We want a robotic wire-arc printer: a robot with a MIG torch that grows steel rods, bead on bead, from the floor up into free air. The buyers are technical colleges and state materials labs, about 450 machines a year. They buy by tender, so every figure here gets measured at handover. Their own technicians do the repairs, so the end that takes the knocks must come off and go back on without opening the rest.

The build space is 0.8 m across and 0.5 m high. The torch must point straight down anywhere in it, and lean 30° to any side over its middle. The wire should come back to a point within 2 mm, from any direction. The robot must also turn to a second workplace behind it, going round either way, half a turn in 2 s. For moves that fast the customer may bolt it down, but for printing it has to stand on a plain floor without drilling. They'll swap the torch for other tools of up to 16 kg, centred up to 150 mm in front of the tool face and 100 mm off its axis. The tool face is ISO 9409-1-50-4-M6. The machine has to pass a 1.2 m door and stay under 700 kg. Two people lift the work out on whatever it stands on, so keep that under 45 kg empty.

The torch is a straight 350 A machine torch with a 24 mm barrel and a 22 mm hose. Welder, wire feeder, gas and control cabinet stand beside the machine and aren't yours. Nothing may drop when the power goes. A trapped person must be freed with the drives dead, and one stuck contact must not let anything fall. Expect spatter and grinding dust. We're a machine builder with casting and machining, but we can't grind gear teeth here.

# The design

**What the build space asks of the robot**

1. I put the middle of the space 1,080 mm in front of the swing axis. The wire tip is 558 mm from the wrist's centre, so with the torch upright the wrist must get 1,480 mm out, between 258 mm below the shoulder and 242 mm above it.
2. Tools: 16 kg × 9.81 × 0.255 m = 40 Nm on the bend and roll axes, and 16 × 9.81 × 0.1 = 16 Nm on the turn axis. The mitre gears pass that back to axis 5's drive, which must hold up to 16 × 9.81 × (0.235 + 0.1) = 53 Nm.
3. Half a turn in 2 s asks for about 150°/s once the ramps are taken off.

**An arm, not a portal**

4. A portal over a 0.8 m circle needs about 0.15 m each side for its head and 0.1 m for each post. That is 1.3 m, too wide for the door, and it still needs tilting axes and can't serve a workplace behind it. A six-axis arm does all three.
5. The shoulder sits 100 mm forward and 615 mm up, the lower arm is 705 mm long, and the wrist is 755 mm forward of the elbow and 135 mm above it. With the elbow at its -60° end, the wrist is 1,450 mm from the shoulder. At the lowest level that gives √(1,450² - 258²) + 100 = 1,527 mm, against 1,480.

**Keeping the elbow's motor off the elbow**

6. A main motor weighs 10.8 kg. At the elbow it would load the shoulder with 10.8 × 9.81 × 0.705 = 75 Nm, and its gears, about 18 kg, with 124 more. So both motors sit on the turning housing, and a 150 mm crank and a parallel bar work the forearm.
7. At the elbow's 750 Nm peak and 65° the bar carries 750 / 0.15 / cos 65° = 11.8 kN. The upper housing therefore has a closed yoke between its elbow bosses, and the bar pulls inside it. A spherical roller bearing in each eye takes misalignment.
8. The elbow's tapered bearings push the two halves of the lower arm's head apart. A 13 mm back wall ties them, and the harness passes over it.

**One gear train, three times**

9. Axes 1 to 3 share one spur train: 92/14 × 58/14 × 62/14 = 120.6 : 1. Two equal stages would need a wheel of about 154 teeth, 385 mm across at module 2.5, where the round cheek is 314 mm. Three stages need 230 mm.
10. A 7 Nm motor gives 7 × 120.6 = 844 Nm before losses; I rate axes 1 and 2 at 800 and axis 3 at 500. At 150°/s the motor turns at 3,015 rpm of its 3,300. The elbow's motor turns with shoulder and elbow together, so the sum of their speeds is held to 3,300 × 6 / 120.6 = 164°/s.
11. A crossed roller bearing, 120 x 180 x 25, carries the swing axis. Its hub is hollow, 64 mm, for the cables.

**A wrist that comes off**

12. Three 1.4 Nm motors sit above the elbow. Axis 4 turns the forearm tube at 51.7 : 1. Two shafts, one inside the other, drive axis 5 at 43.4 : 1 and axis 6 at 36.5 : 1 through bevel gears. The drives limit them to 50, 50 and 25 Nm in steady use, and to 75, 75 and 40 at peak.
13. The wrist is held by six M8 screws and parts at two spur meshes. The drive shafts and their seals stay in the forearm.

**Turning right round, either way**

14. A fixed stop pin of 24 mm against a 26 mm lug would cost about 25/284 rad = 5° at each end. The pin therefore tilts 13° to either side, and a wall in the foot takes the blow.

**Standing loose**

15. Arm, torch and platform weigh 587 kg, and the pads stand 472 mm to either side: 587 × 9.81 × 0.472 = 2.7 kNm against tipping, with the mass over the swing axis. An arm stretched sideways with a full tool uses up about 0.9 kNm of that. Axes 2 and 3 at peak put 1,600 + 750 = 2,350 Nm into the housing, plus the inertia forces at shoulder height. Loose feet suit printing. The platform has no anchor holes, so for fast moves the arm's own foot is bolted to a foundation as high as the platform. On loose feet such a move could tip the machine onto someone, so before any machine ships, a monitored limit, which only a foot bolted to a foundation lifts, must hold the drives to a printing speed and torque. I set the speed at 0.25 m/s for every point of arm and tool. With the arm stretched sideways 2.7 - 0.9 = 1.8 kNm is left, so the centre of mass lies 1,800 / (587 × 9.81) = 0.31 m inside the pads. It is no higher than the shoulder, 0.82 m, and must rise by √(0.31² + 0.82²) - 0.82 = 0.057 m before the machine goes over. A dead stop from 0.25 m/s lifts it by 0.25² / (2 × 9.81) = 0.003 m at most. The torque is still to be worked out, for an arm that presses against something: near full stretch even a small torque pushes hard.
16. The build plate is 1,200 x 980 x 4 mm and weighs 37 kg. At 5 mm it would weigh 46.

**Current, cables and brakes**

17. The torch's phenolic barrel and a 10 mm PTFE ring keep the live neck from the clamps. The current returns through a lug on the plate.
18. The harness rises through the swing hub, and 0.45 m of it lies free between two clips to twist. The wrist's part runs on behind a guard and inside the lower arm. The torch hose hangs outside, where it can be changed.
19. Every motor has a spring-applied brake. Releasing one takes an enable button and its own button in series, on a supply that a stop leaves on. The cabinet reads the line between them back, so a stuck contact shows.

**Making**

- Sand castings, since 450 sets justify patterns but not dies: ductile iron for foot, pan, gear housing, shoulder covers, crank, bar, forearm tube and tilt housing; aluminium A356 for lower arm, upper housing and wrist housing, to spare the shoulder weight, and for hood, side cover and motor covers. They need draft, and flats or holes to bolt them down by.
- Gears: 16MnCr5, turned, hobbed (bevels milled), case-hardened and ground in their seats. Spur flanks are ground by another firm; bevels are lapped in pairs.
- Shafts, hubs and rings: C45, turned, with bearing seats and seal tracks ground.
- Motor plate, hatch, torch bracket and clamps: milled aluminium. The wrist's far cover is turned from it.
- Sheet parts: laser-cut, with one bend at most. The platform is welded from a 15 mm deck on three box beams.
- Gaskets are die-cut, and the elbow's damper is moulded rubber.
- Bought: motors, bearings, seals, springs, torch, sockets, measuring board and levelling feet.

**Assembly and service**

- Press each pinion shaft into its wheel and cones on an anvil, so that no press force passes through rollers. The wheels overlap, so each train goes in already meshed, held by a setting frame.
- Build the swing gearbox on the bench, set it on the foot and screw its hub down from below.
- Build wrist, drive shafts and upper arm, hang the upper arm on its stub shafts, then fit the bar.
- Lower the arms between the cheeks, bring in each gear set, and close covers and motors.
- Draw in the harness, fill the oil, set the zero marks, bolt the arm to the platform, and fit stop pin and torch.

**Check against the brief**

- Build space: met. The wrist reaches 1,527 mm at the lowest level, 1,480 needed. Folded, it comes to 448 mm from the shoulder, 580 needed. At floor level, about 735 mm from the swing axis, forearm and torch come into line, so paths there need planning.
- 30° lean over the middle: met. The wrist needs 1,359 mm at floor level and has 1,511.
- 2 mm at the wire: to be tested. The swing's output mesh gives 0.05 × 1,480/115 = 0.64 mm, about 0.9 with the stages behind it. Axis 5 adds an estimated 0.6, and axis 4 up to 0.4. In line they make 1.9 mm, so the play of axes 2 and 3 and the arm's bending must be worked out before release.
- Turning either way: the axis has ±180°, but whether the torch hose follows both ways is to be tested. Half a turn takes 1.2 s at full speed; the ramps are to be tested, bolted down.
- Undrilled floor: met for printing only, and no machine may ship before the torque limit for loose feet is worked out. The model doesn't have that limit.
- 16 kg tools: missed at the wrist. Axes 4 and 6 need 40 of 50 Nm and 16 of 25 Nm, but axis 5's drive needs 53 of 50. It must get stronger crown gears and a higher limit, with the drum's own weight counted in. At full reach the moment about the shoulder is an estimated 815 Nm, just over axis 2's rating if that drive held it alone. The elbow's drive takes at least 16 × 9.81 × 0.99 = 155 of it through the bar, which leaves 660 of 800. Motor heat there is to be tested.
- Tool face: met, four M6 on a 50 mm circle and a 31.5 mm pilot.
- Door: met, 1,020 of 1,200 mm over the pads.
- Mass: met by estimate, 625 of 700 kg.
- Build plate: met, 37 of 45 kg.
- Wrist exchange: met, six screws. Its oil is drained first, and axes 5 and 6 need their zero set again.
- Torch: met, 24 mm clamps and a free 22 mm hose.
- Power loss and release: missed for a stuck axis button, the rest to be tested. The brakes' holding torque is still to be set; 815 / 120.6 = 6.8 Nm at the motor holds axis 2. One stuck contact frees nothing by itself, but a stuck axis button frees its axis once enable is held for another, so the board needs a check for that first. A freed axis sinks under its load, so the arm must be propped first. Every machine is therefore delivered with a steel screw prop that takes the arm's weight and can raise it off a person; it lies in the box and isn't modelled. It goes under the elbow, whose underside is between 820 - 705 × sin 20° - 43 = 536 mm and 820 + 705 - 43 = 1,482 mm above the floor, and at least 331 mm above the platform. With plug-on tubes the prop reaches from 300 to 1,850 mm. With only axis 2 freed, the forearm rises without tilting and the prop carries at most 815 / 0.705 = 1.2 kN; it is made for 5 kN. One person holds the two buttons while another turns the screw. With the lower arm near upright the elbow hardly rises, so there axis 3 is freed and the prop goes under the forearm, at the front of its barrel, 280 mm ahead of the elbow and 61 mm above it. That is 820 + 705 + 61 = 1,586 mm above the floor with the forearm level, and 820 + 705 + 280 × sin 60° + 61 × cos 60° = about 1,800 mm with it fully raised. The prop carries less than 815 / 0.28 = 2.9 kN there. Whether two people can free someone this way in every position must be tried before the first machine ships.
- Spatter and dust: gear rooms and bearings are sealed; to be tested.

Weak spots that stay open:

- The crown gears of axis 5 run near their endurance limit at 50 Nm, too weak for a full tool.
- Gear centres scatter by up to ±0.07 mm, so each pinion is ground to suit its own housing, and a spare must be too.
- The trains don't fit until their flanks are ground, so we depend on an outside grinder.
- The forearm tube's flange is thick and may hide a shrinkage void; first castings get cut open.
- The motor covers' screw heads bear on cast skin, and need spot faces.
- There is no crash sensor. Whether the drives' current limits spare the wrist in a knock must be worked out.

design.py (build123d, millimetres) builds the pieces and their assembly, and ends with product, the parts list, where each made piece names the folder of its shop programs. Its other words: bodies: what moves as one, the first standing still; joins: how the copies of a body hold; joints: a tree, each at 0 in the pose drawn; stops: copies that meet at the end of a range; loops: pins that close a linkage; couples: gears, screws, belts and cables; followers: pushed along until they touch; cables: drawn only; order: each copy with the way it comes from, and how far; show: about six seconds of the product at work; beside: lies by the product; pushed: stays until it is moved on; bends: pressed aside as the other moves; yearly: how many are made in a year; spec: the ratings, loads, sizes and flows of such a product; drives: what moves each axis; tools: tool points with their payload. Part 1 of 6:

FILE: design.py
"""Six-axis parallel-bar arm with a MIG torch, on a steel platform: a wire-arc printer for metal rods."""
import math
from collections import defaultdict, namedtuple
from functools import cache

from build123d import *

# Each link has x forward, y to the arm's left and z up, with its origin on its own axis.

# ---------------------------------------------------------------- skeleton
DECK_TOP = 205
SHOULDER_X, SHOULDER_Z = 100, 615
ARM_LENGTH, ELBOW_RISE, FOREARM_LENGTH, FLANGE_X = 705, 135, 755, 85
CRANK_LENGTH = 150
POSE = (-21.5, 51, -5, 36, 71, -77)  # axes 1 to 6, from lower arm upright and forearm level
RANGES = ((-180, 180), (-100, 110), (-60, 65), (-200, 200), (-120, 120), (-400, 400))

# ---------------------------------------------------------------- fits
PRESS, LIGHT_PRESS, SNUG, SLIP, PILOT_PLAY = 0.04, 0.025, 0.01, 0.03, 0.04  # on the shaft's diameter; snug is k5, under a bearing's inner ring
BOND_PLAY = 0.02  # under a keyed gear that slides on cold, with retaining compound, and comes off warm
TIGHT_SEAT, MOTOR_FLOAT = 0.02, 0.3  # off an N7 bore; on a motor's recess, in which it is slid until its pinion has no play
SHIM = 0.5  # each shim is chosen at assembly, and takes up the tolerances of its stack
DOWEL_PLAY, DOWEL_TRAVEL = 0.02, 1  # across and along the slot that takes one dowel of a pair
FLOAT = 2  # behind an outer ring that slides in its H7 seat, because another bearing locates the shaft
EDGE, LEAD_IN = 0.5, 0.8
DRAFT = 1.5
CLEARANCE = {3: 3.4, 4: 4.5, 5: 5.5, 6: 6.6, 8: 9, 10: 11, 12: 13.5, 16: 18.5}
CAP_HEAD = {3: (5.5, 2.5), 4: (7, 3), 5: (8.5, 4), 6: (10, 5), 8: (13, 6), 10: (16, 8), 12: (18, 10), 16: (24, 14)}  # ISO 4762: head, key
SUNK_HEAD = 2.24  # ISO 10642, times the thread
PLUG_THREAD, PLUG_PITCH = 13.157, 1.337  # G1/4
PLUG_SEAT, SPOT_FACE = 20, 2  # a bonded seal lies on machined metal, so deep under the cast skin

# ---------------------------------------------------------------- gears
Gear = namedtuple("Gear", "module teeth shift")
# After hardening, spur flanks are ground, each wheel from its own pilot and each pinion to suit the measured centres of its housing. Bevels are lapped in pairs
BACKLASH, BEVEL_BACKLASH = 0.025, 0.01  # off each tooth; of a spur mesh's 0.05 of play, run-out takes 0.016 and a warm output wheel 0.022
OUTPUT_WHEEL, SLOW_PINION = Gear(2.5, 92, -0.3), Gear(2.5, 14, 0.3)  # axes 1 to 3: 120.6 to 1 in three stages
MIDDLE_WHEEL, FAST_PINION = Gear(2, 58, -0.3), Gear(2, 14, 0.3)
FIRST_WHEEL, MAIN_MOTOR_PINION = Gear(1.5, 62, -0.3), Gear(1.5, 14, 0.3)
WRIST_MOTOR_PINION, BEND_MOTOR_PINION = Gear(1, 12, 0.4), Gear(1, 11, 0.4)
ROLL_WHEEL, ROLL_PINION, ROLL_FIRST_WHEEL = Gear(1.5, 112, -0.4), Gear(1.5, 13, 0.4), Gear(1, 72, -0.4)  # axis 4: 51.7 to 1
BEND_WHEEL, TURN_WHEEL = Gear(1, 133, -0.4), Gear(1, 98, -0.4)  # axis 5: 43.4 to 1; axis 6: 36.5 to 1
# The wrist comes off at these two meshes; as it does, the bend side gear passes the turn gear.
BEND_GEAR, BEND_SIDE_GEAR, TURN_GEAR, SIDE_GEAR = Gear(1, 50, 0.4), Gear(1, 28, -0.4), Gear(1, 46, 0), Gear(1, 32, 0)
Bevel = namedtuple("Bevel", "module teeth shift mate face cutter")
CROWN_WHEEL, CROWN_PINION = Bevel(1.5, 77, -0.3, 12, 12, 1), Bevel(1.5, 12, 0.3, 77, 12, 1)
MITRE = Bevel(2.5, 17, 0, 17, 10, 1.5)

# ---------------------------------------------------------------- bearings, seals and keys: bore, outside, width
SWING_BEARING, SHOULDER_BEARING, PINION_BEARING = (120, 180, 25), (100, 140, 25), (20, 42, 15)
SUPPORT_BEARING, ELBOW_BEARING, BAR_BEARING = (100, 125, 13), (35, 62, 18), (30, 62, 20)
TUBE_BEARING, SHAFT_BEARING, INNER_BEARING, SMALL_BEARING = (105, 130, 13), (30, 55, 9), (12, 24, 6), (12, 28, 8)
NEEDLE_BEARING, THRUST_BEARING, COVER_BEARING = (13, 19, 12), (10, 22, 10), (30, 47, 9)
TILT_BEARING, MITRE_BEARING = (65, 85, 10), (20, 42, 16)
SWING_SEAL, HUB_SEAL, SHOULDER_SEAL = (140, 165, 12), (80, 100, 10), (95, 120, 12)
ELBOW_SEAL, TUBE_SEAL, TILT_SEAL, DISC_SEAL = (42, 55, 8), (115, 135, 10), (64, 80, 8), (35, 45, 5)
PIN_SEAL, WASHER_SEAL, SHAFT_SEAL, INNER_SEAL = (38, 55, 7), (38, 62, 7), (35, 47, 7), (15, 21, 5)
SEAL_TRACK, GREASE_RING = (30, 35, 13), (20, 39, 0.3)
SHAFT_CAP, ELBOW_CAP = (85, 10), (62, 8)
PINION_SHIM, SHOULDER_SHIM, SWING_SHIM, CLAMP_SHIM, TUBE_SHIM, TILT_SHIM = (20, 28), (100, 110), (120, 135), (166, 179.8), (105, 112), (65, 70)
CROWN_SHIM, GEAR_SPACER, SHAFT_SPACER, CONE_SPACER = (10, 13), (10, 14, 4), (12, 16, 1), (20, 26, 3.5)
DISC_SPRING, SPRING_SEAT = (40.5, 54.5, 0.6), 0.9  # each is 1.5 high when free, and is pressed to its seat
INNER_WAVE, SMALL_WAVE = (18, 23.6, 0.4), (23.5, 27.6, 0.3)
WAVE_FREE = {INNER_WAVE: 2.7, SMALL_WAVE: 3}  # wave washers; they are pressed from their free height to FLOAT
CIRCLIP, CIRCLIP_GROOVE = (28.6, 35.6, 1.5), 1.6  # DIN 471 for a 30 mm shaft
Key = namedtuple("Key", "width height length depth")  # DIN 6885 A; depth in the shaft
MAIN_KEY, WRIST_KEY, MITRE_KEY = Key(8, 7, 14, 4), Key(5, 5, 12, 3), Key(5, 5, 20, 3)
SHAFT_KEY, WHEEL_KEY, PINION_KEY = Key(4, 4, 10, 2.5), Key(4, 4, 18, 2.5), Key(3, 3, 25, 1.8)
BUFFER, BUFFER_STUD = (30, 15), (8, 20)  # diameter and height; thread and length


# ================================================================ sketches
def polar(radius, angle, centre=(0, 0)):
    return centre[0] + radius * math.cos(math.radians(angle)), centre[1] + radius * math.sin(math.radians(angle))


def ring(diameter, count, start=0, centre=(0, 0)):
    return [polar(diameter / 2, start + 360 * k / count, centre) for k in range(count)]


def both(*spots):
    """Each spot and its mirror image across the first axis."""
    return [(u, side * v) for u, v in spots for side in (1, -1)]


def disc(diameter, u=0, v=0):
    return Face(Wire.make_circle(diameter / 2, Plane((u, v, 0))))


def outline(*corners):
    """A flat shape through corners (u, v) or (u, v, radius)."""
    points, runs = [Vector(*c[:2]) for c in corners], []
    for k, corner in enumerate(corners):
        at = points[k]
        back, on = (points[k - 1] - at).normalized(), (points[(k + 1) % len(points)] - at).normalized()
        radius, half = sum(corner[2:]), math.radians(back.get_angle(on)) / 2
        reach = radius / math.tan(half)
        runs.append((at + back * reach, at + (back + on).normalized() * (radius / math.sin(half) - radius), at + on * reach) if radius else (at,))
    edges = [Edge.make_three_point_arc(*run) for run in runs if len(run) == 3]
    edges += [Edge.make_line(a[-1], b[0]) for a, b in zip(runs, runs[1:] + runs[:1]) if (a[-1] - b[0]).length > 1e-6]
    return Face(Wire(edges))


def oblong(u0, u1, v0, v1, radius=0):
    return outline((u0, v0, radius), (u1, v0, radius), (u1, v1, radius), (u0, v1, radius))


def belt(*wheels, grow=0):
    """The flat shape inside a belt laid anticlockwise round circles (u, v, radius); a negative radius presses it in from outside."""
    wheels = [(u, v, radius + grow) for u, v, radius in wheels]
    normals = [math.degrees(math.atan2(b[1] - a[1], b[0] - a[0]) - math.acos((a[2] - b[2]) / math.dist(a[:2], b[:2]))) for a, b in zip(wheels, wheels[1:] + wheels[:1])]
    edges = []
    for k, (u, v, radius) in enumerate(wheels):
        start, end, after = normals[k - 1], normals[k], wheels[(k + 1) % len(wheels)]
        wrap = (end - start) % 360 if radius > 0 else -((start - end) % 360)
        edges.append(Edge.make_three_point_arc(*(polar(radius, start + wrap * share, (u, v)) for share in (0, 0.5, 1))))
        edges.append(Edge.make_line(polar(radius, end, (u, v)), polar(after[2], end, after[:2])))
    return Face(Wire(edges))


def slot(start, end, width):
    return belt((*start, width / 2), (*end, width / 2))


# ================================================================ features
# Along "x" a sketch's (u, v) is (y, z); along "y" it is (x, z); along "z" it is (x, y).
def point(axis, level, u=0, v=0):
    return Vector(*{"x": (level, u, v), "y": (u, level, v), "z": (u, v, level)}[axis])


def plane(axis, level=0):
    return {"x": Plane.YZ, "y": Plane.XZ, "z": Plane.XY}[axis].shift_origin((0, 0, 0)).offset(-level if axis == "y" else level)


def pad(shape, axis, start, end, draft=0, edge=0, back_edge=0):
    """A sketch extruded from start to end, narrowing by draft, with a radius on the rim of either end."""
    face, way = plane(axis, start) * shape, point(axis, end - start)
    face = face if face.normal_at().dot(way) > 0 else -face
    solid = Solid.extrude_taper(face, way, draft) if draft else Solid.extrude(face, way)
    for radius, level in ((edge, end), (back_edge, start)):
        if radius:
            solid = solid.fillet(radius, [e for e in solid.edges() if all(abs((e @ t).dot(point(axis, 1)) - level) < 1e-3 for t in (0, 0.5, 1))])
    return solid


def rod(diameter, axis, start, end, u=0, v=0):
    return Solid.make_cylinder(diameter / 2, abs(end - start), Plane(point(axis, start, u, v), z_dir=point(axis, end - start)))


def cone(d_start, d_end, axis, start, end, u=0, v=0):
    return Solid.make_cone(d_start / 2, d_end / 2, abs(end - start), Plane(point(axis, start, u, v), z_dir=point(axis, end - start)))


def spun(corners, axis="z", u=0, v=0):
    """A half section, with corners (radius, level) or (radius, level, blend), revolved."""
    seam = Vector(1, 0, 0) if axis == "z" else Vector(0, 0, -1)
    half = Plane(point(axis, 0, u, v), x_dir=seam, z_dir=seam.cross(point(axis, 1))) * outline(*corners)
    return Solid.revolve(half, 360, Axis(point(axis, 0, u, v), point(axis, 1)))


# A turned piece: where it starts, then (diameter, up to) for each step outside and inside. Sharp lists steps that keep their edges.
# Tracks lists the ends of seals' tracks, where a long cone leads the lip on: diameter, level, depth.
Turned = namedtuple("Turned", "start outside inside sharp tracks", defaults=((), (), ()))


def half_section(piece, edge=EDGE):
    """The corners of a turned piece, anticlockwise from its start, with every outer edge chamfered."""
    def stairs(steps):
        levels = [piece.start] + [level for _, level in steps]
        return [(d / 2, level) for k, (d, _) in enumerate(steps) for level in levels[k:k + 2]]
    inside = stairs(piece.inside or [(0, piece.outside[-1][1])])
    inside = inside[1:] if len(inside) > 2 and inside[0][0] == 0 else inside
    corners, result = stairs(piece.outside) + inside[::-1], []
    if corners[-1][1] != piece.start:
        corners.append((0, piece.start))
    corners = [c for k, c in enumerate(corners) if c[0] or corners[k - 1][0] or corners[(k + 1) % len(corners)][0]]
    for k, here in enumerate(corners):
        back, on = Vector(*corners[k - 1]) - Vector(*here), Vector(*corners[(k + 1) % len(corners)]) - Vector(*here)
        size = min(edge, 0.3 * back.length, 0.3 * on.length)
        if lead := sum(depth for d, level, depth in piece.tracks if (d / 2, level) == here):
            result += [tuple(Vector(*here) + leg.normalized() * lead * (1 if leg.X else 3))[:2] for leg in (back, on)]
        elif here[0] and on.cross(back).Z > 0 and size > 0.1 and not any(abs(2 * here[0] - d) < 1e-6 for d in piece.sharp):
            result += [tuple(Vector(*here) + leg.normalized() * size)[:2] for leg in (back, on)]
        else:
            result.append(here)
    return result


def turned(piece, edge=EDGE):
    return spun(half_section(piece, edge))


# A machined feature. Kinds: drill, tap, ream, sink (90 degree countersink), bore (flat recess), seat (fitted bore with a lead-in), pocket (any sketch).
Cut = namedtuple("Cut", "kind size axis top bottom spots", defaults=([(0, 0)],))


def sunk(thread, axis, top, bottom, spots):
    """Holes for countersunk screws."""
    head = SUNK_HEAD * thread + 0.1
    return [Cut("drill", CLEARANCE[thread], axis, top, bottom, spots), Cut("sink", head, axis, top, top + math.copysign(head / 2 - 1, bottom - top), spots)]


def plug_seat(axis, skin, inside, spots):
    """The spot face of an oil plug, and its thread through the wall."""
    depth = math.copysign(SPOT_FACE, inside - skin)
    return [Cut("bore", PLUG_SEAT, axis, skin - depth / 2, skin + depth, spots), Cut("tap", PLUG_THREAD, axis, skin + depth, inside, spots)]


def dowel_slot(diameter, axis, top, bottom, spots):
    """A piece that goes over two fixed dowels is located by a reamed hole on the second, and clocked by this slot on the first, which points at the hole."""
    first, second = spots
    line = math.degrees(math.atan2(second[1] - first[1], second[0] - first[0]))
    return Cut("pocket", slot(*ring(DOWEL_TRAVEL, 2, line), diameter + DOWEL_PLAY), axis, top, bottom, [first])


def zero_mark(axis, surface, inward, spot):
    """A drilled dimple. Each axis has one on either link, and they stand side by side at its zero."""
    return Cut("drill", 3, axis, surface - inward, surface + 1.5 * inward, [spot])


BUFFER_CUTS = [Cut("tap", BUFFER_STUD[0], "z", 0, -BUFFER_STUD[1] - 2)]


def buffer_seat(spot, y, angle):
    """Where a buffer stands at (x, z); it points so many degrees from +x toward +z."""
    return Plane(point("y", y, *spot), x_dir=(0, 1, 0), z_dir=point("y", 0, *polar(1, angle))).location


def machine(cuts, place=Location()):
    """Takes machined features out of the part being built; slanted ones are given on their own place."""
    for kind, size, axis, top, bottom, spots in cuts:
        inward = math.copysign(1, bottom - top)
        if kind == "pocket":
            tools = [pad(size.moved(Pos(*spot)), axis, top, bottom) for spot in spots]
        elif kind == "sink":
            tools = [cone(size, 2, axis, top, bottom, *spot) for spot in spots]
        elif kind == "seat":
            radius = size / 2
            tools = [spun([(0, top), (radius + LEAD_IN, top), (radius, top + inward * LEAD_IN), (radius, bottom), (0, bottom)], axis, *spot) for spot in spots]
        else:
            tools = [rod(size, axis, top, bottom, *spot) for spot in spots]
        add([tool.moved(place) for tool in tools], mode=Mode.SUBTRACT)


def key_seat(key, shaft, middle):
    """The keyway in a shaft that lies along z; it opens toward +x."""
    run = (key.length - key.width) / 2
    return Cut("pocket", slot((0, middle - run), (0, middle + run), key.width), "x", shaft / 2 + 0.1, shaft / 2 - key.depth)


def keyway_reach(key, bore):
    return bore / 2 + key.height - key.depth + 0.3


def keyway(key, bore, start, end):
    """The broached keyway in a hub; it lies toward +x."""
    half = (key.width + SNUG) / 2
    return pad(oblong(0, keyway_reach(key, bore), -half, half), "z", start, end)


# ================================================================ teeth
PRESSURE_ANGLE = math.radians(20)


def tip_diameter(gear):
    return gear.module * (gear.teeth + 2 + 2 * gear.shift)


def centres(a, b):
    return a.module * (a.teeth + b.teeth) / 2


def tooth_gaps(gear, start, end):
    """The gaps that a hob leaves between two levels; a tooth points along +x."""
    m, z, shift = gear
    pitch, round_off, sin, cos = m * z / 2, 0.25 * m, math.sin(PRESSURE_ANGLE), math.cos(PRESSURE_ANGLE)
    half_width = lambda depth: math.pi * m / 4 + BACKLASH / 2 - (depth + shift * m) * sin / cos

    def generated(across, depth, slope):
        along = depth * slope
        roll = (along - across) / pitch
        return math.hypot(along, pitch - depth), math.atan2(along, pitch - depth) - roll
    corner_depth = (1.25 - shift) * m - round_off
    corner = half_width(corner_depth) - round_off / cos
    flank = [generated(corner + round_off * math.sin(t), corner_depth + round_off * math.cos(t), math.tan(t)) for t in (0.35, 0.8, 1.05)]
    low, tip = max(flank[-1][0] + 0.15 * m, pitch * cos + 0.1 * m), tip_diameter(gear) / 2 + 0.08 * m
    involute = lambda angle: math.tan(angle) - angle
    for radius in (low + (tip - low) * k / 3 for k in range(4)):
        flank.append((radius, half_width(0) / pitch - involute(PRESSURE_ANGLE) + involute(math.acos(pitch * cos / radius))))
    side = [polar(radius, math.degrees(angle)) for radius, angle in flank]
    points = [(u, -v) for u, v in side[::-1]] + [(pitch - (1.25 - shift) * m, 0)] + side
    gap = Face(Wire([Edge.make_spline([Vector(*p) for p in points]), Edge.make_three_point_arc(points[-1], (tip, 0), points[0])]))
    gap = pad(gap, "z", start - 0.2, end + 0.2)
    return [gap.moved(Rot(0, 0, 360 * (k + 0.5) / z)) for k in range(z)]


def cone_of(bevel):
    """Pitch angle and length of a bevel gear's cone."""
    return math.atan2(bevel.teeth, bevel.mate), bevel.module * math.hypot(bevel.teeth, bevel.mate) / 2


def on_cone(bevel, along, height):
    """(radius, level) of a point so far from the apex and so high over the pitch cone; teeth taper toward the apex."""
    angle, length = cone_of(bevel)
    height *= along / length
    return along * math.sin(angle) + height * math.cos(angle), along * math.cos(angle) - height * math.sin(angle)


def bevel_flank(bevel, along):
    """One side of a gap so far from the apex, from its root to past the tip: (across, height at the large end). The root is as wide as its cutter at least."""
    (m, z, shift), (angle, length) = bevel[:3], cone_of(bevel)
    pitch = m * z / 2 / math.cos(angle)
    base, involute = pitch * math.cos(PRESSURE_ANGLE), lambda angle: math.tan(angle) - angle

    def flank(height):
        radius = pitch + height
        turn = (math.pi * m / 4 + BEVEL_BACKLASH / 2 - shift * m * math.tan(PRESSURE_ANGLE)) / pitch - involute(PRESSURE_ANGLE) + involute(math.acos(min(1, base / radius)))
        return max(radius * math.sin(turn) * along / length, bevel.cutter / 2 + 0.02), radius * math.cos(turn) - pitch
    root, tip = -(1.25 - shift) * m, (1.15 + shift) * m
    return [flank(root + (tip - root) * k / 7) for k in range(8)]


def on_gap(bevel, along, across, height):
    radius, level = on_cone(bevel, along, height)
    return Vector(radius, across, level)


def bevel_gaps(bevel):
    """The gaps of a straight bevel gear whose apex is the origin and whose body lies toward +z; a tooth points along +x."""
    length, ends = cone_of(bevel)[1], []
    for along in (length - bevel.face - 0.6, length + 0.8):
        side = bevel_flank(bevel, along)
        left, right = ([on_gap(bevel, along, way * across, height) for across, height in side] for way in (1, -1))
        lid = [left[-1], *(on_gap(bevel, along, way * side[-1][0], side[-1][1] + 0.5) for way in (1, -1)), right[-1]]
        ends.append(Wire([Edge.make_line(right[0], left[0]), Edge.make_spline(left), *map(Edge.make_line, lid, lid[1:]), Edge.make_spline(right[::-1])]))
    gap = Solid.make_loft(ends, ruled=True)
    return [gap.moved(Rot(0, 0, 360 * (k + 0.5) / bevel.teeth)) for k in range(bevel.teeth)]


def bevel_rim(bevel):
    """The toothed rim's corners: root and tip at the small end, tip and root at the large end."""
    length = cone_of(bevel)[1]
    tip, root = (1 + bevel.shift) * bevel.module, -(1.4 - bevel.shift) * bevel.module
    return [on_cone(bevel, along, height) for along, height in ((length - bevel.face, root), (length - bevel.face, tip), (length, tip), (length, root))]


# ================================================================ platform
# It stands loose on four pads, which suits the slow moves of printing; for full acceleration the arm is bolted to a foundation.
DECK_FRONT, DECK_REAR, DECK_WIDTH, DECK_THICK = 510, -830, 980, 15
BEAM_WIDTH, BEAM_HEIGHT, BEAM_WALL, BEAM_SETBACK = 60, 120, 4, 25
BEAM_Y = (-400, 55, 400)  # the middle one passes the arm's front bolt
GUSSET_LEG, GUSSET_THICK = 100, 6
JACK_SPAN, JACK_HEIGHT, JACK_WIDTH, JACK_THICK, JACK_BEND = 68, 110, 60, 10, 16
JACK_HOLE, JACK_SETBACK = 42, 60  # from the beam's side; from the deck's ends
BUILD_PLATE = (560, 1760, -470, 510)
BUILD_PLATE_THICK = 4
RETURN_LUG, RETURN_AT = (40, 30), (690, -432)
FOOT_BOLTS = [(280, 0), (-210, 260), (-210, -260)]  # the arm's M16 pattern


def deck_outline():
    return oblong(DECK_REAR, DECK_FRONT, -DECK_WIDTH / 2, DECK_WIDTH / 2, 8)


def make_deck():
    with BuildPart() as deck:
        extrude(deck_outline(), DECK_THICK, dir=(0, 0, 1))
        with Locations(*FOOT_BOLTS):
            Hole(CLEARANCE[16] / 2)
    return deck.part


BEAM_LENGTH = DECK_FRONT - DECK_REAR - 2 * BEAM_SETBACK


@cache
def make_beam():
    with BuildPart() as beam:
        with BuildSketch(Plane.YZ):
            RectangleRounded(BEAM_WIDTH, BEAM_HEIGHT, 2 * BEAM_WALL)
            RectangleRounded(BEAM_WIDTH - 2 * BEAM_WALL, BEAM_HEIGHT - 2 * BEAM_WALL, BEAM_WALL, mode=Mode.SUBTRACT)
        extrude(amount=BEAM_LENGTH)
    return beam.part


@cache
def make_gusset():
    with BuildPart() as gusset:
        with BuildSketch():
            Polygon((10, 0), (GUSSET_LEG, 0), (GUSSET_LEG, 8), (8, GUSSET_LEG), (0, GUSSET_LEG), (0, 10), align=None)
        extrude(amount=GUSSET_THICK)
    return gusset.part


JACK_CUTS = [Cut("drill", CLEARANCE[16], "z", JACK_THICK, 0, [(JACK_HOLE, 0)])]


@cache
def make_jack_bracket():
    """An angle whose upright is welded to a beam and whose shelf takes a levelling foot."""
    with BuildPart() as bracket:
        section = outline((0, 0, JACK_BEND + JACK_THICK), (JACK_SPAN, 0), (JACK_SPAN, JACK_THICK), (JACK_THICK, JACK_THICK, JACK_BEND), (JACK_THICK, JACK_HEIGHT), (0, JACK_HEIGHT))
        add(pad(section, "y", -JACK_WIDTH / 2, JACK_WIDTH / 2))
        machine(JACK_CUTS)
    return bracket.part


def make_return_lug():
    """It stands on the build plate, for the clamp of the welding return."""
    with BuildPart() as lug:
        Box(*RETURN_LUG, BUILD_PLATE_THICK, align=(Align.CENTER, Align.MIN, Align.MIN))
    return lug.part


def make_build_plate():
    with BuildPart() as plate:
        extrude(oblong(*BUILD_PLATE, 4), BUILD_PLATE_THICK, dir=(0, 0, 1))
    return plate.part


# ================================================================ foot
FOOT_RADIUS, FOOT_REAR, FOOT_TOE = 264, -411, 312
FOOT_RIM, FOOT_TOP, FOOT_WALL = 9, 140, 14
FOOT_PLAN = ((0, 0, FOOT_RADIUS), (FOOT_REAR + 30, 184, 30), (FOOT_REAR + 30, -184, 30))
BOX_TOP, BOX_FRONT, BOX_HALF = 178, -235, 208
PAD_RADIUS, PAD_TOP, TOE_HALF, TOE_TOP = 40, 48, 46, 45
POCKET_BACK, POCKET_HALF, BOLT_SEAT = 252, 38, 44
COLLAR_TOP, HUB_FOOT, COLLAR_FOOT, COLLAR_UNDER, COLLAR_PILOT = 218, 214, 198, 176, 76
HUB_BORE, HUB_SCREWS = 64, ring(98, 12, 15)
PANEL_HALF, PANEL_LOW, PANEL_HIGH, PANEL_THICK, PANEL_X = 175, 22, 164, 4, FOOT_REAR - 4
PANEL_SCREWS = [(y, z) for y in (-165, -55, 55, 165) for z in (PANEL_LOW + 10, PANEL_HIGH - 10)]
BOTTOM_SCREWS = [polar(FOOT_RADIUS - 7, a) for a in (-80, -50, -20, 20, 50, 80)] + both((-120, 243.5), (-330, 216), (FOOT_REAR + 7, 90))
GASKET, BOTTOM_THICK = 1, 2
STOP_X, STOP_PIVOT, STOP_TOP, STOP_PIN = 284, 84, 221, 24
STOP_FACE, STOP_SHEET, STOP_SEAT, STOP_BEND = FOOT_TOE, 5, 143, 5
STOP_SCREWS, BOOT_SCREWS = both((237, 33)), both((256, 54))
# The stop pin tilts on an axle, so that the lug under the pan can pass 180 degrees from either side, and lands on a wall of its well.
# The wall takes the drive's full torque; in a crash the pin bends over it, and is changed. With the pin out, the front bolt goes down the well.
STOP_TILT, STOP_AXLE = 13, (12, 60)
WELL_BACK, WELL_FRONT, WELL_HALF, WELL_LOW, WELL_OUTSIDE = 262, 298, 20, 66, (STOP_FACE - STOP_SHEET - 1, 44)
STOP_AXLE_AT = STOP_FACE - STOP_SHEET - STOP_AXLE[1]  # the bracket shuts it in
CLIP_BORE, CLIP_BAND, CLIP_WIDTH, CLIP_HOLE = 38, 3, 15, 33  # round the whole bundle of cables
CLIP_BACK, FOOT_CLIP = CLIP_BORE / 2 + CLIP_BAND, (-200, 95)
SPARE_HOLE = (173, 154)
EARTH_FACE, EARTH_AT = -285, (-140, 119)  # behind the connector panel


def pin_reach(level):
    """How far the tilted stop pin's flank lies from the middle at a height."""
    return (level - STOP_PIVOT) * math.tan(math.radians(STOP_TILT)) + STOP_PIN / 2 / math.cos(math.radians(STOP_TILT))


def stop_well():
    knee, top = STOP_PIVOT + (WELL_HALF - pin_reach(STOP_PIVOT)) / math.tan(math.radians(STOP_TILT)), STOP_SEAT + 1
    side = [(WELL_HALF, WELL_LOW - 1), (WELL_HALF, knee), (pin_reach(top), top)]
    return pad(outline(*side, *((-y, z) for y, z in side[::-1])), "x", WELL_BACK, WELL_FRONT)


def foot_room():
    """The hollow that houses boards and harness."""
    with BuildPart() as room:
        add(pad(belt(*FOOT_PLAN, grow=-FOOT_WALL), "z", FOOT_RIM - 1, FOOT_TOP - 11, draft=DRAFT, edge=8))
        add(pad(oblong(POCKET_BACK - 30, 300, -62, 62, 14), "z", 0, FOOT_TOP), mode=Mode.SUBTRACT)
        add(pad(oblong(FOOT_REAR + 16, BOX_FRONT - 40, -BOX_HALF + 26, BOX_HALF - 26, 16), "z", 100, BOX_TOP - 11, edge=8))
        add(spun([(0, 100), (215, 100), (215, 130), (118, 139, 20), (78, COLLAR_UNDER - 3, 5), (0, COLLAR_UNDER - 3)]))
        for angle in (45, 105, 255, 315):
            add(pad(outline((84, 180), (84, 128), (260, 50), (260, 180)), "y", -5, 5).moved(Rot(0, 0, angle)), mode=Mode.SUBTRACT)
        add([rod(2 * PAD_RADIUS, "z", 0, PAD_TOP + 6, *bolt) for bolt in FOOT_BOLTS[1:]], mode=Mode.SUBTRACT)
        add(cone(18, 22, "z", FOOT_CLIP[1] + CLIP_BACK, FOOT_TOP, FOOT_CLIP[0], CLIP_HOLE), mode=Mode.SUBTRACT)
    return room.part


@cache
def foot_casting():
    with BuildPart() as foot:
        add(pad(belt(*FOOT_PLAN), "z", FOOT_RIM, FOOT_TOP, draft=DRAFT, edge=5))
        add(spun([(0, 120), (250, 120), (250, FOOT_TOP - 0.5), (128, 150, 30), (92, 181, 4), (SWING_SEAL[0] / 2, 181), (SWING_SEAL[0] / 2, COLLAR_FOOT), (0, COLLAR_FOOT)]))
        box = pad(oblong(FOOT_REAR + 4, BOX_FRONT, -BOX_HALF, BOX_HALF, 30), "z", 100, BOX_TOP, draft=DRAFT, edge=6)
        add(box - pad(outline((BOX_FRONT + 5, 130), (BOX_FRONT + 5, 190), (BOX_FRONT - 50, 190)), "y", -250, 250))
        add(pad(oblong(-PANEL_HALF, PANEL_HALF, PANEL_LOW, PANEL_HIGH, 10), "x", FOOT_REAR + 12, PANEL_X))
        for x, y in FOOT_BOLTS[1:]:  # rear pads, each between two ribs
            side = math.copysign(1, y)
            add(pad(oblong(x - 58, x + 58, *sorted((side * 225, y + side * PAD_RADIUS)), 14), "z", 0, PAD_TOP, draft=DRAFT, edge=4))
            rib = outline((side * 220, 30), (side * 294, 30), (side * 294, PAD_TOP + 2, 4), (side * 225, 118))
            add([pad(rib, "x", x + reach - 7, x + reach + 7) for reach in (-38, 38)])
        add(pad(oblong(POCKET_BACK - 10, FOOT_TOE, -TOE_HALF, TOE_HALF, 6), "z", 0, TOE_TOP, draft=DRAFT, edge=3))
        add(pad(oblong(222, POCKET_BACK + 6, -TOE_HALF - 4, TOE_HALF + 4, 8), "z", 100, STOP_SEAT, draft=DRAFT))
        for side in (1, -1):  # fairings beside the stop's pocket
            tip, foot_of = Vertex(236, side * 104, 56), [(250, 16), (FOOT_TOE - 5, 40), (FOOT_TOE - 5, 54), (250, 108)]
            add(Solid.make_loft([Wire.make_polygon([(x, side * (TOE_HALF - 3), z) for x, z in foot_of]), tip], ruled=True))
        add(pad(oblong(POCKET_BACK, 330, -POCKET_HALF, POCKET_HALF, 8), "z", 150, TOE_TOP + 1, draft=DRAFT), mode=Mode.SUBTRACT)
        front, half = WELL_OUTSIDE
        add(pad(outline((POCKET_BACK - 6, WELL_LOW), (front, WELL_LOW, 3), (front, STOP_SEAT, STOP_BEND + 1), (POCKET_BACK - 6, STOP_SEAT)), "y", -half, half))
        add(stop_well(), mode=Mode.SUBTRACT)
        add(foot_room(), mode=Mode.SUBTRACT)
        add(pad(slot(EARTH_AT, (EARTH_AT[0], FOOT_TOP - 14), 20), "x", EARTH_FACE, EARTH_FACE + 26))
        add(pad(oblong(-PANEL_HALF + 20, PANEL_HALF - 20, PANEL_LOW + 20, PANEL_HIGH - 20, 10), "x", PANEL_X - 1, FOOT_REAR + 30), mode=Mode.SUBTRACT)
    return foot.part


FOOT_CUTS = [
    Cut("seat", COLLAR_PILOT, "z", COLLAR_FOOT, COLLAR_FOOT - 4.5), Cut("bore", HUB_BORE, "z", COLLAR_FOOT - 4.5, COLLAR_UNDER - 3),
    Cut("drill", CLEARANCE[12], "z", COLLAR_FOOT, COLLAR_UNDER - 3, HUB_SCREWS), Cut("bore", 126, "z", COLLAR_UNDER - 3, COLLAR_UNDER),
    Cut("drill", CLEARANCE[16], "z", 0, PAD_TOP, FOOT_BOLTS),
    Cut("bore", 34, "z", TOE_TOP + 1, BOLT_SEAT, FOOT_BOLTS[:1]), Cut("bore", 34, "z", PAD_TOP, BOLT_SEAT, FOOT_BOLTS[1:]),
    Cut("seat", 35, "z", 0, 12, FOOT_BOLTS[1:]),  # for the 35 mm guide sleeves of a foundation
    Cut("tap", 5, "z", FOOT_RIM, FOOT_RIM + 11, BOTTOM_SCREWS), Cut("tap", 5, "x", PANEL_X, PANEL_X + 13, PANEL_SCREWS),
    Cut("tap", 8, "z", STOP_SEAT, STOP_SEAT - 18, STOP_SCREWS), Cut("ream", STOP_AXLE[0], "x", WELL_OUTSIDE[0], STOP_AXLE_AT, [(0, STOP_PIVOT)]),
    Cut("tap", 6, "x", EARTH_FACE, EARTH_FACE + 13, [EARTH_AT])]
FOOT_HOLES = [Cut("tap", 6, "z", FOOT_CLIP[1] + CLIP_BACK, FOOT_CLIP[1] + CLIP_BACK + 13, [(FOOT_CLIP[0], CLIP_HOLE)]), Cut("tap", 8, "x", BOX_FRONT - 12, BOX_FRONT - 31, [SPARE_HOLE]),
              zero_mark("z", BOX_TOP, -1, (-STOP_X - 26, 0))]


def make_foot():
    with BuildPart() as foot:
        add(foot_casting())
        machine(FOOT_CUTS + FOOT_HOLES)
    return foot.part


# The collar carries the swing bearing's inner ring and the track of its seal
SEAL_COLLAR = Turned(COLLAR_FOOT - 4, [(COLLAR_PILOT - PILOT_PLAY, COLLAR_FOOT), (SWING_SEAL[0], COLLAR_TOP)], [(HUB_BORE, HUB_FOOT), (SWING_BEARING[0], COLLAR_TOP)], tracks=[(SWING_SEAL[0], COLLAR_TOP, 1.5)])
SEAL_COLLAR_CUTS = [Cut("drill", CLEARANCE[12], "z", HUB_FOOT, COLLAR_FOOT, HUB_SCREWS)]


def make_seal_collar():
    return lathe_piece(SEAL_COLLAR, SEAL_COLLAR_CUTS)


def pad_reliefs(more=0):
    rear = [oblong(x - 61 - more, x + 61 + more, *sorted((math.copysign(217, y), 2 * y)), 8) for x, y in FOOT_BOLTS[1:]]
    return rear + [oblong(POCKET_BACK - 13 - more, 400, -TOE_HALF - 3 - more, TOE_HALF + 3 + more, 6)]


def bottom_outline():
    return belt(*FOOT_PLAN, grow=-1).cut(*pad_reliefs(), *(disc(CLEARANCE[5], *spot) for spot in BOTTOM_SCREWS)).face()


def make_bottom_plate():
    with BuildPart() as plate:
        extrude(bottom_outline(), BOTTOM_THICK, dir=(0, 0, 1))
    return plate.part


def make_bottom_gasket():
    with BuildPart() as gasket:
        extrude(bottom_outline(), GASKET, dir=(0, 0, 1))
        add(pad(belt(*FOOT_PLAN, grow=-FOOT_WALL - 8) & oblong(-500, 225, -205, 205), "z", 0, GASKET), mode=Mode.SUBTRACT)
    return gasket.part


# The connector panel lies flat here: u across, v up
POWER_SOCKET, SIGNAL_SOCKET = (-105, 93), (-45, 93)
POWER_WINDOW, POWER_SCREWS = (35, 66), [(POWER_SOCKET[0] + u, POWER_SOCKET[1] + v) for u in (-16, 16) for v in (-41.5, 41.5)]  # Han 10 B
SIGNAL_HOLE = 29
BRAKE_BOARD_AT, BRAKE_BOARD, BOARD_THICK, BOARD_POST = (70, 120), (140, 44), 1.6, 12
BRAKE_BOARD_HOLES = [(u, v) for u in (-65, 0, 65) for v in (-15, 15)]
BRAKE_SUPPLY, BRAKE_PLUGS = (-62, 0), [(u, -7) for u in range(-34, 57, 18)]
BRAKE_BUTTONS = [(u, 5) for u in (-51, *(u for u, _ in BRAKE_PLUGS))]  # the first enables the other six
BUTTON_HEIGHT, BUTTON_HOLE = 7, 12
on_panel = lambda u, v: (BRAKE_BOARD_AT[0] - u, BRAKE_BOARD_AT[1] + v)  # the brake release board faces the panel
BUTTON_HOLES = [on_panel(*button) for button in BRAKE_BUTTONS]
MEASURING_BOARD_AT, MEASURING_BOARD = (70, 71), (140, 50)
MEASURING_BOARD_HOLES = [(u, v) for u in (-65, 65) for v in (-20, 20)]
BOARD_POSTS = [(BRAKE_BOARD_AT[0] + u, BRAKE_BOARD_AT[1] + v) for u, v in BRAKE_BOARD_HOLES] + [(MEASURING_BOARD_AT[0] + u, MEASURING_BOARD_AT[1] + v) for u, v in MEASURING_BOARD_HOLES]


def panel_outline():
    return oblong(-PANEL_HALF, PANEL_HALF, PANEL_LOW, PANEL_HIGH, 10).cut(*(disc(CLEARANCE[5], *spot) for spot in PANEL_SCREWS)).face()


PANEL_CUTS = [Cut("tap", 4, "z", PANEL_THICK, 0, POWER_SCREWS), Cut("tap", 3, "z", PANEL_THICK, 0, BOARD_POSTS)]


def panel_blank():
    with BuildPart() as panel:
        extrude(panel_outline(), PANEL_THICK, dir=(0, 0, 1))
        with BuildSketch():
            with Locations(POWER_SOCKET):
                RectangleRounded(*POWER_WINDOW, 3)
            with Locations(SIGNAL_SOCKET):
                Circle(SIGNAL_HOLE / 2)
            with Locations(*BUTTON_HOLES):
                Circle(BUTTON_HOLE / 2)
        extrude(amount=PANEL_THICK, mode=Mode.SUBTRACT)
    return panel.part


def make_connector_panel():
    with BuildPart() as panel:
        add(panel_blank())
        machine(PANEL_CUTS)
    return panel.part


def make_panel_gasket():
    with BuildPart() as gasket:
        extrude(panel_outline(), GASKET, dir=(0, 0, 1))
        add(pad(oblong(-PANEL_HALF + 20, PANEL_HALF - 20, PANEL_LOW + 20, PANEL_HIGH - 20, 10), "z", 0, GASKET), mode=Mode.SUBTRACT)
    return gasket.part


def make_brake_release_board():
    with BuildPart() as board:
        with BuildSketch():
            Rectangle(*BRAKE_BOARD)
            with Locations(*BRAKE_BOARD_HOLES):
                Circle(1.6, mode=Mode.SUBTRACT)
        extrude(amount=BOARD_THICK)
    return board.part


STOP_PIN_SHAPE = Turned(-16, [(STOP_PIN, STOP_TOP - STOP_PIVOT)])
STOP_PIN_CUTS = [Cut("ream", STOP_AXLE[0] + 0.1, "x", STOP_PIN / 2, -STOP_PIN / 2)]
STOP_BRACKET_BACK, STOP_BRACKET_LOW, STOP_BRACKET_HALF = 224, 60, (43, 36)
STOP_SLOT_HALF = round(pin_reach(STOP_SEAT + STOP_SHEET)) + 2
STOP_BRACKET_CUTS = [Cut("tap", 4, "z", STOP_SEAT + STOP_SHEET, STOP_SEAT, BOOT_SCREWS)]


def make_stop_pin():
    with BuildPart() as pin:
        add(turned(STOP_PIN_SHAPE, 1))
        machine(STOP_PIN_CUTS)
    return pin.part


def stop_slot():
    return oblong(STOP_X - STOP_PIN / 2 - 0.5, STOP_X + STOP_PIN / 2 + 0.5, -STOP_SLOT_HALF, STOP_SLOT_HALF, 4)


def stop_wings():
    return [slot((x, y / 2), (x, y), 16) for x, y in BOOT_SCREWS]


def make_stop_bracket():
    """It keeps the axle in, guides the pin and carries the boot."""
    top, inner = STOP_SEAT + STOP_SHEET, STOP_FACE - STOP_SHEET
    wide, narrow = STOP_BRACKET_HALF
    with BuildPart() as bracket:
        section = outline((STOP_BRACKET_BACK, STOP_SEAT), (inner, STOP_SEAT, STOP_BEND), (inner, STOP_BRACKET_LOW), (STOP_FACE, STOP_BRACKET_LOW), (STOP_FACE, top, STOP_BEND + STOP_SHEET), (STOP_BRACKET_BACK, top))
        add(pad(section, "y", -wide, wide))
        shoulder = STOP_SEAT - STOP_BEND
        add(pad(outline((-narrow, STOP_BRACKET_LOW), (narrow, STOP_BRACKET_LOW), (wide, shoulder), (wide, top), (-wide, top), (-wide, shoulder)), "x", 200, 320), mode=Mode.INTERSECT)
        add([pad(wing, "z", STOP_SEAT, top) for wing in stop_wings()])
        add(pad(stop_slot(), "z", STOP_SEAT, top), mode=Mode.SUBTRACT)
        add([rod(CLEARANCE[8], "z", STOP_SEAT, top, *spot) for spot in STOP_SCREWS], mode=Mode.SUBTRACT)
        machine(STOP_BRACKET_CUTS)
    return bracket.part


# ================================================================ main gear train, the same on axes 1, 2 and 3
# Levels run outward along the output axis, from the arm's middle plane; x points from the output axis to the motor.
SLOW_AT = centres(OUTPUT_WHEEL, SLOW_PINION)
FAST_AT = SLOW_AT + centres(MIDDLE_WHEEL, FAST_PINION)
MOTOR_AT = FAST_AT + centres(FIRST_WHEEL, MAIN_MOTOR_PINION)
HUB_FACE, SEAL_FACE, INNER_BEARING_AT, OUTER_BEARING_AT = 95, 99, 113, 218
ROOM_FLOOR, ROOM_CEILING, MOTOR_FACE = 142, 201, 223
LOW_BEARING_AT, HIGH_BEARING_AT = 128, 199
WHEEL_FROM, WEB_FROM, WEB_TO, WHEEL_TO, WHEEL_PILOT = 146, 155, 169, 178, 112
WHEEL_SCREWS, SHAFT_SCREWS, SHAFT_DOWEL, SHAFT_PILOT, SHAFT_FLOOR = ring(132, 10), ring(64, 8), [polar(38, 22.5)], 40, 120
WHEEL_FLANGE = 148
MIDDLE_FROM, MIDDLE_TO, MIDDLE_BORE = 180, 198, 28
FIRST_FROM, FIRST_TO, FIRST_BORE = 165, 179, 24
SLOW_KEY, FAST_KEY = 190, 171
MOTOR_SPIGOT, MOTOR_SCREWS = 110, ring(145, 4, 45)
SHAFT_JOURNAL, PINION_JOURNAL = SHOULDER_BEARING[0] + SNUG, PINION_BEARING[0] + SNUG
SHAFT_END, HUB_FLANGE = OUTER_BEARING_AT + SHOULDER_BEARING[2], 134 + SHIM
SWING_LEVEL = 109  # height of level 0 of the axis 1 train over the foot's sole

OUTPUT_SHAFT = Turned(HUB_FACE - 4, [(SHAFT_PILOT - PILOT_PLAY, HUB_FACE), (SHOULDER_SEAL[0], INNER_BEARING_AT), (SHAFT_JOURNAL, 138), (116, 139), (WHEEL_FLANGE, WEB_FROM), (WHEEL_PILOT + SNUG, WEB_TO + 1), (WHEEL_PILOT - 1, OUTER_BEARING_AT - SHIM), (SHAFT_JOURNAL, SHAFT_END)],
                      [(0, SHAFT_FLOOR), (SHAFT_CAP[0], SHAFT_END)], tracks=[(SHOULDER_SEAL[0], HUB_FACE, 2.5)])
OUTPUT_SHAFT_CUTS = [Cut("drill", CLEARANCE[12], "z", HUB_FACE, SHAFT_FLOOR, SHAFT_SCREWS), Cut("ream", 10, "z", HUB_FACE, HUB_FACE + 13, SHAFT_DOWEL), Cut("tap", 10, "z", 139, WEB_FROM, WHEEL_SCREWS)]
SWING_HUB = Turned(HUB_FOOT - SWING_LEVEL, [(SWING_BEARING[0] - PILOT_PLAY, COLLAR_TOP - SWING_LEVEL), (SWING_BEARING[0] + SNUG, HUB_FLANGE), (WHEEL_FLANGE, WEB_FROM), (WHEEL_PILOT + SNUG, WEB_TO + 1), (HUB_SEAL[0], 229)], [(HUB_BORE, 229)])
SWING_HUB_CUTS = [Cut("tap", 12, "z", SWING_HUB.start, SWING_HUB.start + 23, HUB_SCREWS), Cut("tap", 10, "z", WEB_FROM, HUB_FLANGE, WHEEL_SCREWS)]
OUTPUT_WHEEL_SHAPE = Turned(WHEEL_FROM, [(tip_diameter(OUTPUT_WHEEL), WHEEL_TO)], [(196, WEB_FROM), (WHEEL_PILOT, WEB_TO), (196, WHEEL_TO)], [tip_diameter(OUTPUT_WHEEL)])
OUTPUT_WHEEL_CUTS = [Cut("drill", CLEARANCE[10], "z", WEB_TO, WEB_FROM, WHEEL_SCREWS)]
SLOW_PINION_SHAPE = Turned(LOW_BEARING_AT, [(PINION_JOURNAL, 143), (28, 144), (tip_diameter(SLOW_PINION), MIDDLE_FROM), (MIDDLE_BORE + PRESS, HIGH_BEARING_AT - SHIM), (PINION_JOURNAL, 214)], (), [tip_diameter(SLOW_PINION)])
SLOW_PINION_CUTS = [key_seat(MAIN_KEY, MIDDLE_BORE, SLOW_KEY)]
FAST_PINION_SHAPE = Turned(LOW_BEARING_AT, [(PINION_JOURNAL, 143), (FIRST_BORE - 0.5, FIRST_FROM - 5), (FIRST_BORE + PRESS, FIRST_TO), (tip_diameter(FAST_PINION), MIDDLE_TO), (23.5, HIGH_BEARING_AT - SHIM), (PINION_JOURNAL, 214)], (), [tip_diameter(FAST_PINION), 23.5])
FAST_PINION_CUTS = [key_seat(MAIN_KEY, FIRST_BORE, FAST_KEY)]
MIDDLE_WHEEL_SHAPE = Turned(MIDDLE_FROM, [(tip_diameter(MIDDLE_WHEEL), MIDDLE_TO)], [(MIDDLE_BORE, MIDDLE_TO)], [tip_diameter(MIDDLE_WHEEL)])
FIRST_WHEEL_SHAPE = Turned(FIRST_FROM, [(tip_diameter(FIRST_WHEEL), FIRST_TO)], [(FIRST_BORE, FIRST_TO)], [tip_diameter(FIRST_WHEEL)])


def toothed_span(shape, gear):
    """The levels between which a turned blank carries the teeth."""
    levels = [shape.start] + [level for _, level in shape.outside]
    return next(levels[k:k + 2] for k, (d, _) in enumerate(shape.outside) if d == tip_diameter(gear))


def key_bore(shape):
    return min(d for d, _ in shape.inside)


def lathe_piece(shape, cuts=(), gear=None, key=None):
    """A turned body with its holes, its teeth and the keyway in its bore."""
    with BuildPart() as piece:
        add(turned(shape))
        machine(cuts)
        if key:
            add(keyway(key, key_bore(shape), shape.start, shape.outside[-1][1]), mode=Mode.SUBTRACT)
        if gear:
            add(tooth_gaps(gear, *toothed_span(shape, gear)), mode=Mode.SUBTRACT, clean=False)
    return piece.part


@cache
def make_output_shaft():
    return lathe_piece(OUTPUT_SHAFT, OUTPUT_SHAFT_CUTS)


def make_swing_hub():
    return lathe_piece(SWING_HUB, SWING_HUB_CUTS)


@cache
def make_output_wheel():
    return lathe_piece(OUTPUT_WHEEL_SHAPE, OUTPUT_WHEEL_CUTS, OUTPUT_WHEEL)


@cache
def make_slow_pinion():
    return lathe_piece(SLOW_PINION_SHAPE, SLOW_PINION_CUTS, SLOW_PINION)


@cache
def make_fast_pinion():
    return lathe_piece(FAST_PINION_SHAPE, FAST_PINION_CUTS, FAST_PINION)


@cache
def make_middle_wheel():
    return lathe_piece(MIDDLE_WHEEL_SHAPE, gear=MIDDLE_WHEEL, key=MAIN_KEY)


@cache
def make_first_wheel():
    return lathe_piece(FIRST_WHEEL_SHAPE, gear=FIRST_WHEEL, key=MAIN_KEY)


def pinion_seats(axis, top, bottom, along):
    """Bearing seats of both pinion shafts, each with a relief under the inner ring; along gives the spot so far from the output axis."""
    spots = [along(SLOW_AT), along(FAST_AT)]
    return [Cut("seat", PINION_BEARING[1], axis, top, bottom, spots), Cut("bore", 35, axis, bottom, bottom + math.copysign(1, bottom - top), spots)]


def motor_seat(axis, face, through, centre, turn):
    """Spigot recess, O-ring step, pinion hole and screw holes of a main motor."""
    screws = [polar(math.hypot(*spot), math.degrees(math.atan2(spot[1], spot[0])) + turn, centre) for spot in MOTOR_SCREWS]
    return [Cut("bore", 117.5, axis, face, face - 2.3, [centre]), Cut("bore", MOTOR_SPIGOT + MOTOR_FLOAT, axis, face - 2.3, face - 4.5, [centre]), Cut("bore", 32, axis, face - 4.5, through, [centre]), Cut("tap", 8, axis, face, face - 12, screws)]


# ================================================================ turning gear housing
PAN_UNDER, PAN_TOP, NECK_RADIUS, NECK_BORE, NECK_LOW = 238, SWING_LEVEL + ROOM_FLOOR, 103, 156, 185
ROOF_UNDER, ROOF_TOP, SWING_MOTOR_FACE = SWING_LEVEL + ROOM_CEILING, 322, SWING_LEVEL + MOTOR_FACE
SWING_LINE, CHEEK_LINE = 150, 240  # directions from the output axes to their motors
swing_spot = lambda reach: polar(reach, SWING_LINE)
cheek_spot = lambda reach: polar(reach, CHEEK_LINE, (SHOULDER_X, SHOULDER_Z))
BODY_FRONT, BODY_HALF = 133, 156
BODY_PLAN = ((BODY_FRONT - 26, BODY_HALF - 26, 26), (-110, BODY_HALF + 60, -60), (*swing_spot(MOTOR_AT), 84), (-STOP_X, 0, 34), (-150, 50 - BODY_HALF, 50), (BODY_FRONT - 26, 26 - BODY_HALF, 26))
PAN_SCREWS = both((121, 64), (121, 104), (116, 139), (40, 145), (-25, 145), (-90, 145)) + [(-150, -145), (-222, -95), (-285, -28), (-306, 40), (-300, 135), (-240, 202), (-165, 176)]
# The pan stands on the swing bearing's outer ring by its own shoulder; the clamp ring is the lower part of its neck, and draws the bearing up to it.
SWING_BEARING_AT, SWING_SHOULDER, CLAMP_AT, CLAMP_HEADS, CLAMP_SCREWS = COLLAR_TOP, 166, 214, 192, ring(192, 24, 7.5)
SWING_SEAL_AT, HUB_SEAL_AT = 203, SWING_MOTOR_FACE - 12
LUG_HALF, LUG_LOW = 12, 192
CHEEK_RADIUS, CHEEK_TAIL, CHEEK_IN, CHEEK_OUT = 157, 90, 132, 180
CHEEK_ROOM = ((0, 0, 123), (SLOW_AT + 40, 0, 70), (MOTOR_AT - 6, 0, 44))
COVER_SCREWS = both(*(polar(137, a) for a in (85, 123, 161)), (100, 112.5), (183, 89.5)) + [(MOTOR_AT + 76, 0)]
COVER_DOWELS = both(polar(141, 109))
SHIELD = ((BODY_FRONT, 302), (192, 390), (242, 550))  # the front wall leans out to meet the cheeks
NOTCH = ((78, 394), (132, 550))
SHOULDER_STOPS = ((-73, -89), (208, 223))  # face and back of the lugs
LUG_RADII, PINION_BOSS = (119, 156), 119  # the boss behind the pinion bearings stands in to this level
STOP_RADIUS, STOP_Y = 138, 103  # of their buffers, which the lower arm's sectors meet 1.5 degrees past either end of axis 2
SHOULDER_BUFFERS = [buffer_seat(polar(STOP_RADIUS, face, (SHOULDER_X, SHOULDER_Z)), side * STOP_Y, face + math.copysign(90, face - back)) for face, back in SHOULDER_STOPS for side in (1, -1)]
# Each of the three gear rooms has its own oil. Axis 1 is filled through the roof up to the plug in its wall, which covers its output and first wheels;
# the two bearings in its roof stand above that, and are packed with grease, each over a grease ring.
# A cheek is filled to the edge of the plug in its cover, which covers its first two stages and dips its output wheel and bearings. It is drained from inside,
# where no cutter can face a seat, so that plug is tapered and seals in its thread.
ROOF_PLUGS, LEVEL_PLUG, CHEEK_DRAIN = [(-240, -20), (70, -60)], (-120, 301), (cheek_spot(MOTOR_AT - 6)[0], 358)
BRACKET_SCREWS = [(68, 0), (88, 0)]  # of the harness bracket, along the line to the motor of axis 1
FENDER_FOOT, FENDER_SCREWS = (-120, -38, -90), [(-104, -72), (-54, -72)]  # back, front and toe of the harness guard
CHEEK_TIES = COVER_SCREWS[8:10]  # these and the dowel holes run through both cheeks, to bolt the casting down


def pear(grow=0):
    return belt((0, 0, CHEEK_RADIUS), (MOTOR_AT, 0, CHEEK_TAIL), grow=grow)


def cheek_room():
    return belt(CHEEK_ROOM[0], CHEEK_ROOM[2])


def on_cheek(shape):
    return shape.moved(Pos(SHOULDER_X, SHOULDER_Z) * Rot(0, 0, CHEEK_LINE))


def cheek_spots(spots):
    return [tuple((Pos(SHOULDER_X, SHOULDER_Z) * Rot(0, 0, CHEEK_LINE) * Pos(*spot)).position)[:2] for spot in spots]


@cache
def pan_casting():
    with BuildPart() as pan:
        add(pad(belt(*BODY_PLAN), "z", PAN_TOP, PAN_UNDER, draft=DRAFT, edge=2))
        add(spun([(0, PAN_UNDER + 1), (116, PAN_UNDER + 1), (114, 229, 4), (NECK_RADIUS + 1.2, 224, 4), (NECK_RADIUS + 1, CLAMP_AT), (0, CLAMP_AT)]))
        add(pad(slot(swing_spot(SLOW_AT), swing_spot(FAST_AT), 62), "z", PAN_UNDER + 1, 228, draft=8, edge=4))
        add(pad(oblong(-STOP_X - 20, -STOP_X + 40, -LUG_HALF - 1, LUG_HALF + 1, 8), "z", PAN_UNDER + 1, LUG_LOW, draft=DRAFT, edge=4))
    return pan.part


PAN_CUTS = [
    Cut("seat", SWING_BEARING[1], "z", CLAMP_AT, SWING_BEARING_AT + SWING_BEARING[2]), Cut("bore", SWING_SHOULDER, "z", PAN_TOP, SWING_BEARING_AT + SWING_BEARING[2]),
    Cut("tap", 6, "z", CLAMP_AT, CLAMP_AT + 15, CLAMP_SCREWS), *pinion_seats("z", PAN_TOP, SWING_LEVEL + LOW_BEARING_AT, swing_spot),
    Cut("drill", CLEARANCE[8], "z", PAN_TOP, PAN_UNDER, PAN_SCREWS), Cut("ream", 8, "z", PAN_TOP, PAN_UNDER, PAN_DOWELS := [(80, -145), (-276, 185)]),
    *plug_seat("z", PAN_UNDER, PAN_TOP, DRAIN := [(-150, -80)])]
PAN_MARK = zero_mark("x", -STOP_X - 19.5, 1, (0, LUG_LOW + 9))
CLAMP_RING = Turned(NECK_LOW, [(2 * NECK_RADIUS + 2, CLAMP_AT), (CLAMP_SHIM[1], SWING_BEARING_AT - SHIM)], [(NECK_BORE, SWING_SEAL_AT), (SWING_SEAL[1], SWING_BEARING_AT - SHIM)])
CLAMP_RING_CUTS = [Cut("bore", 11, "z", NECK_LOW, CLAMP_HEADS, CLAMP_SCREWS), Cut("drill", CLEARANCE[6], "z", CLAMP_HEADS, CLAMP_AT, CLAMP_SCREWS)]


def make_pan():
    with BuildPart() as pan:
        add(pan_casting())
        machine([*PAN_CUTS, PAN_MARK])
    return pan.part


def make_clamp_ring():
    return lathe_piece(CLAMP_RING, CLAMP_RING_CUTS)
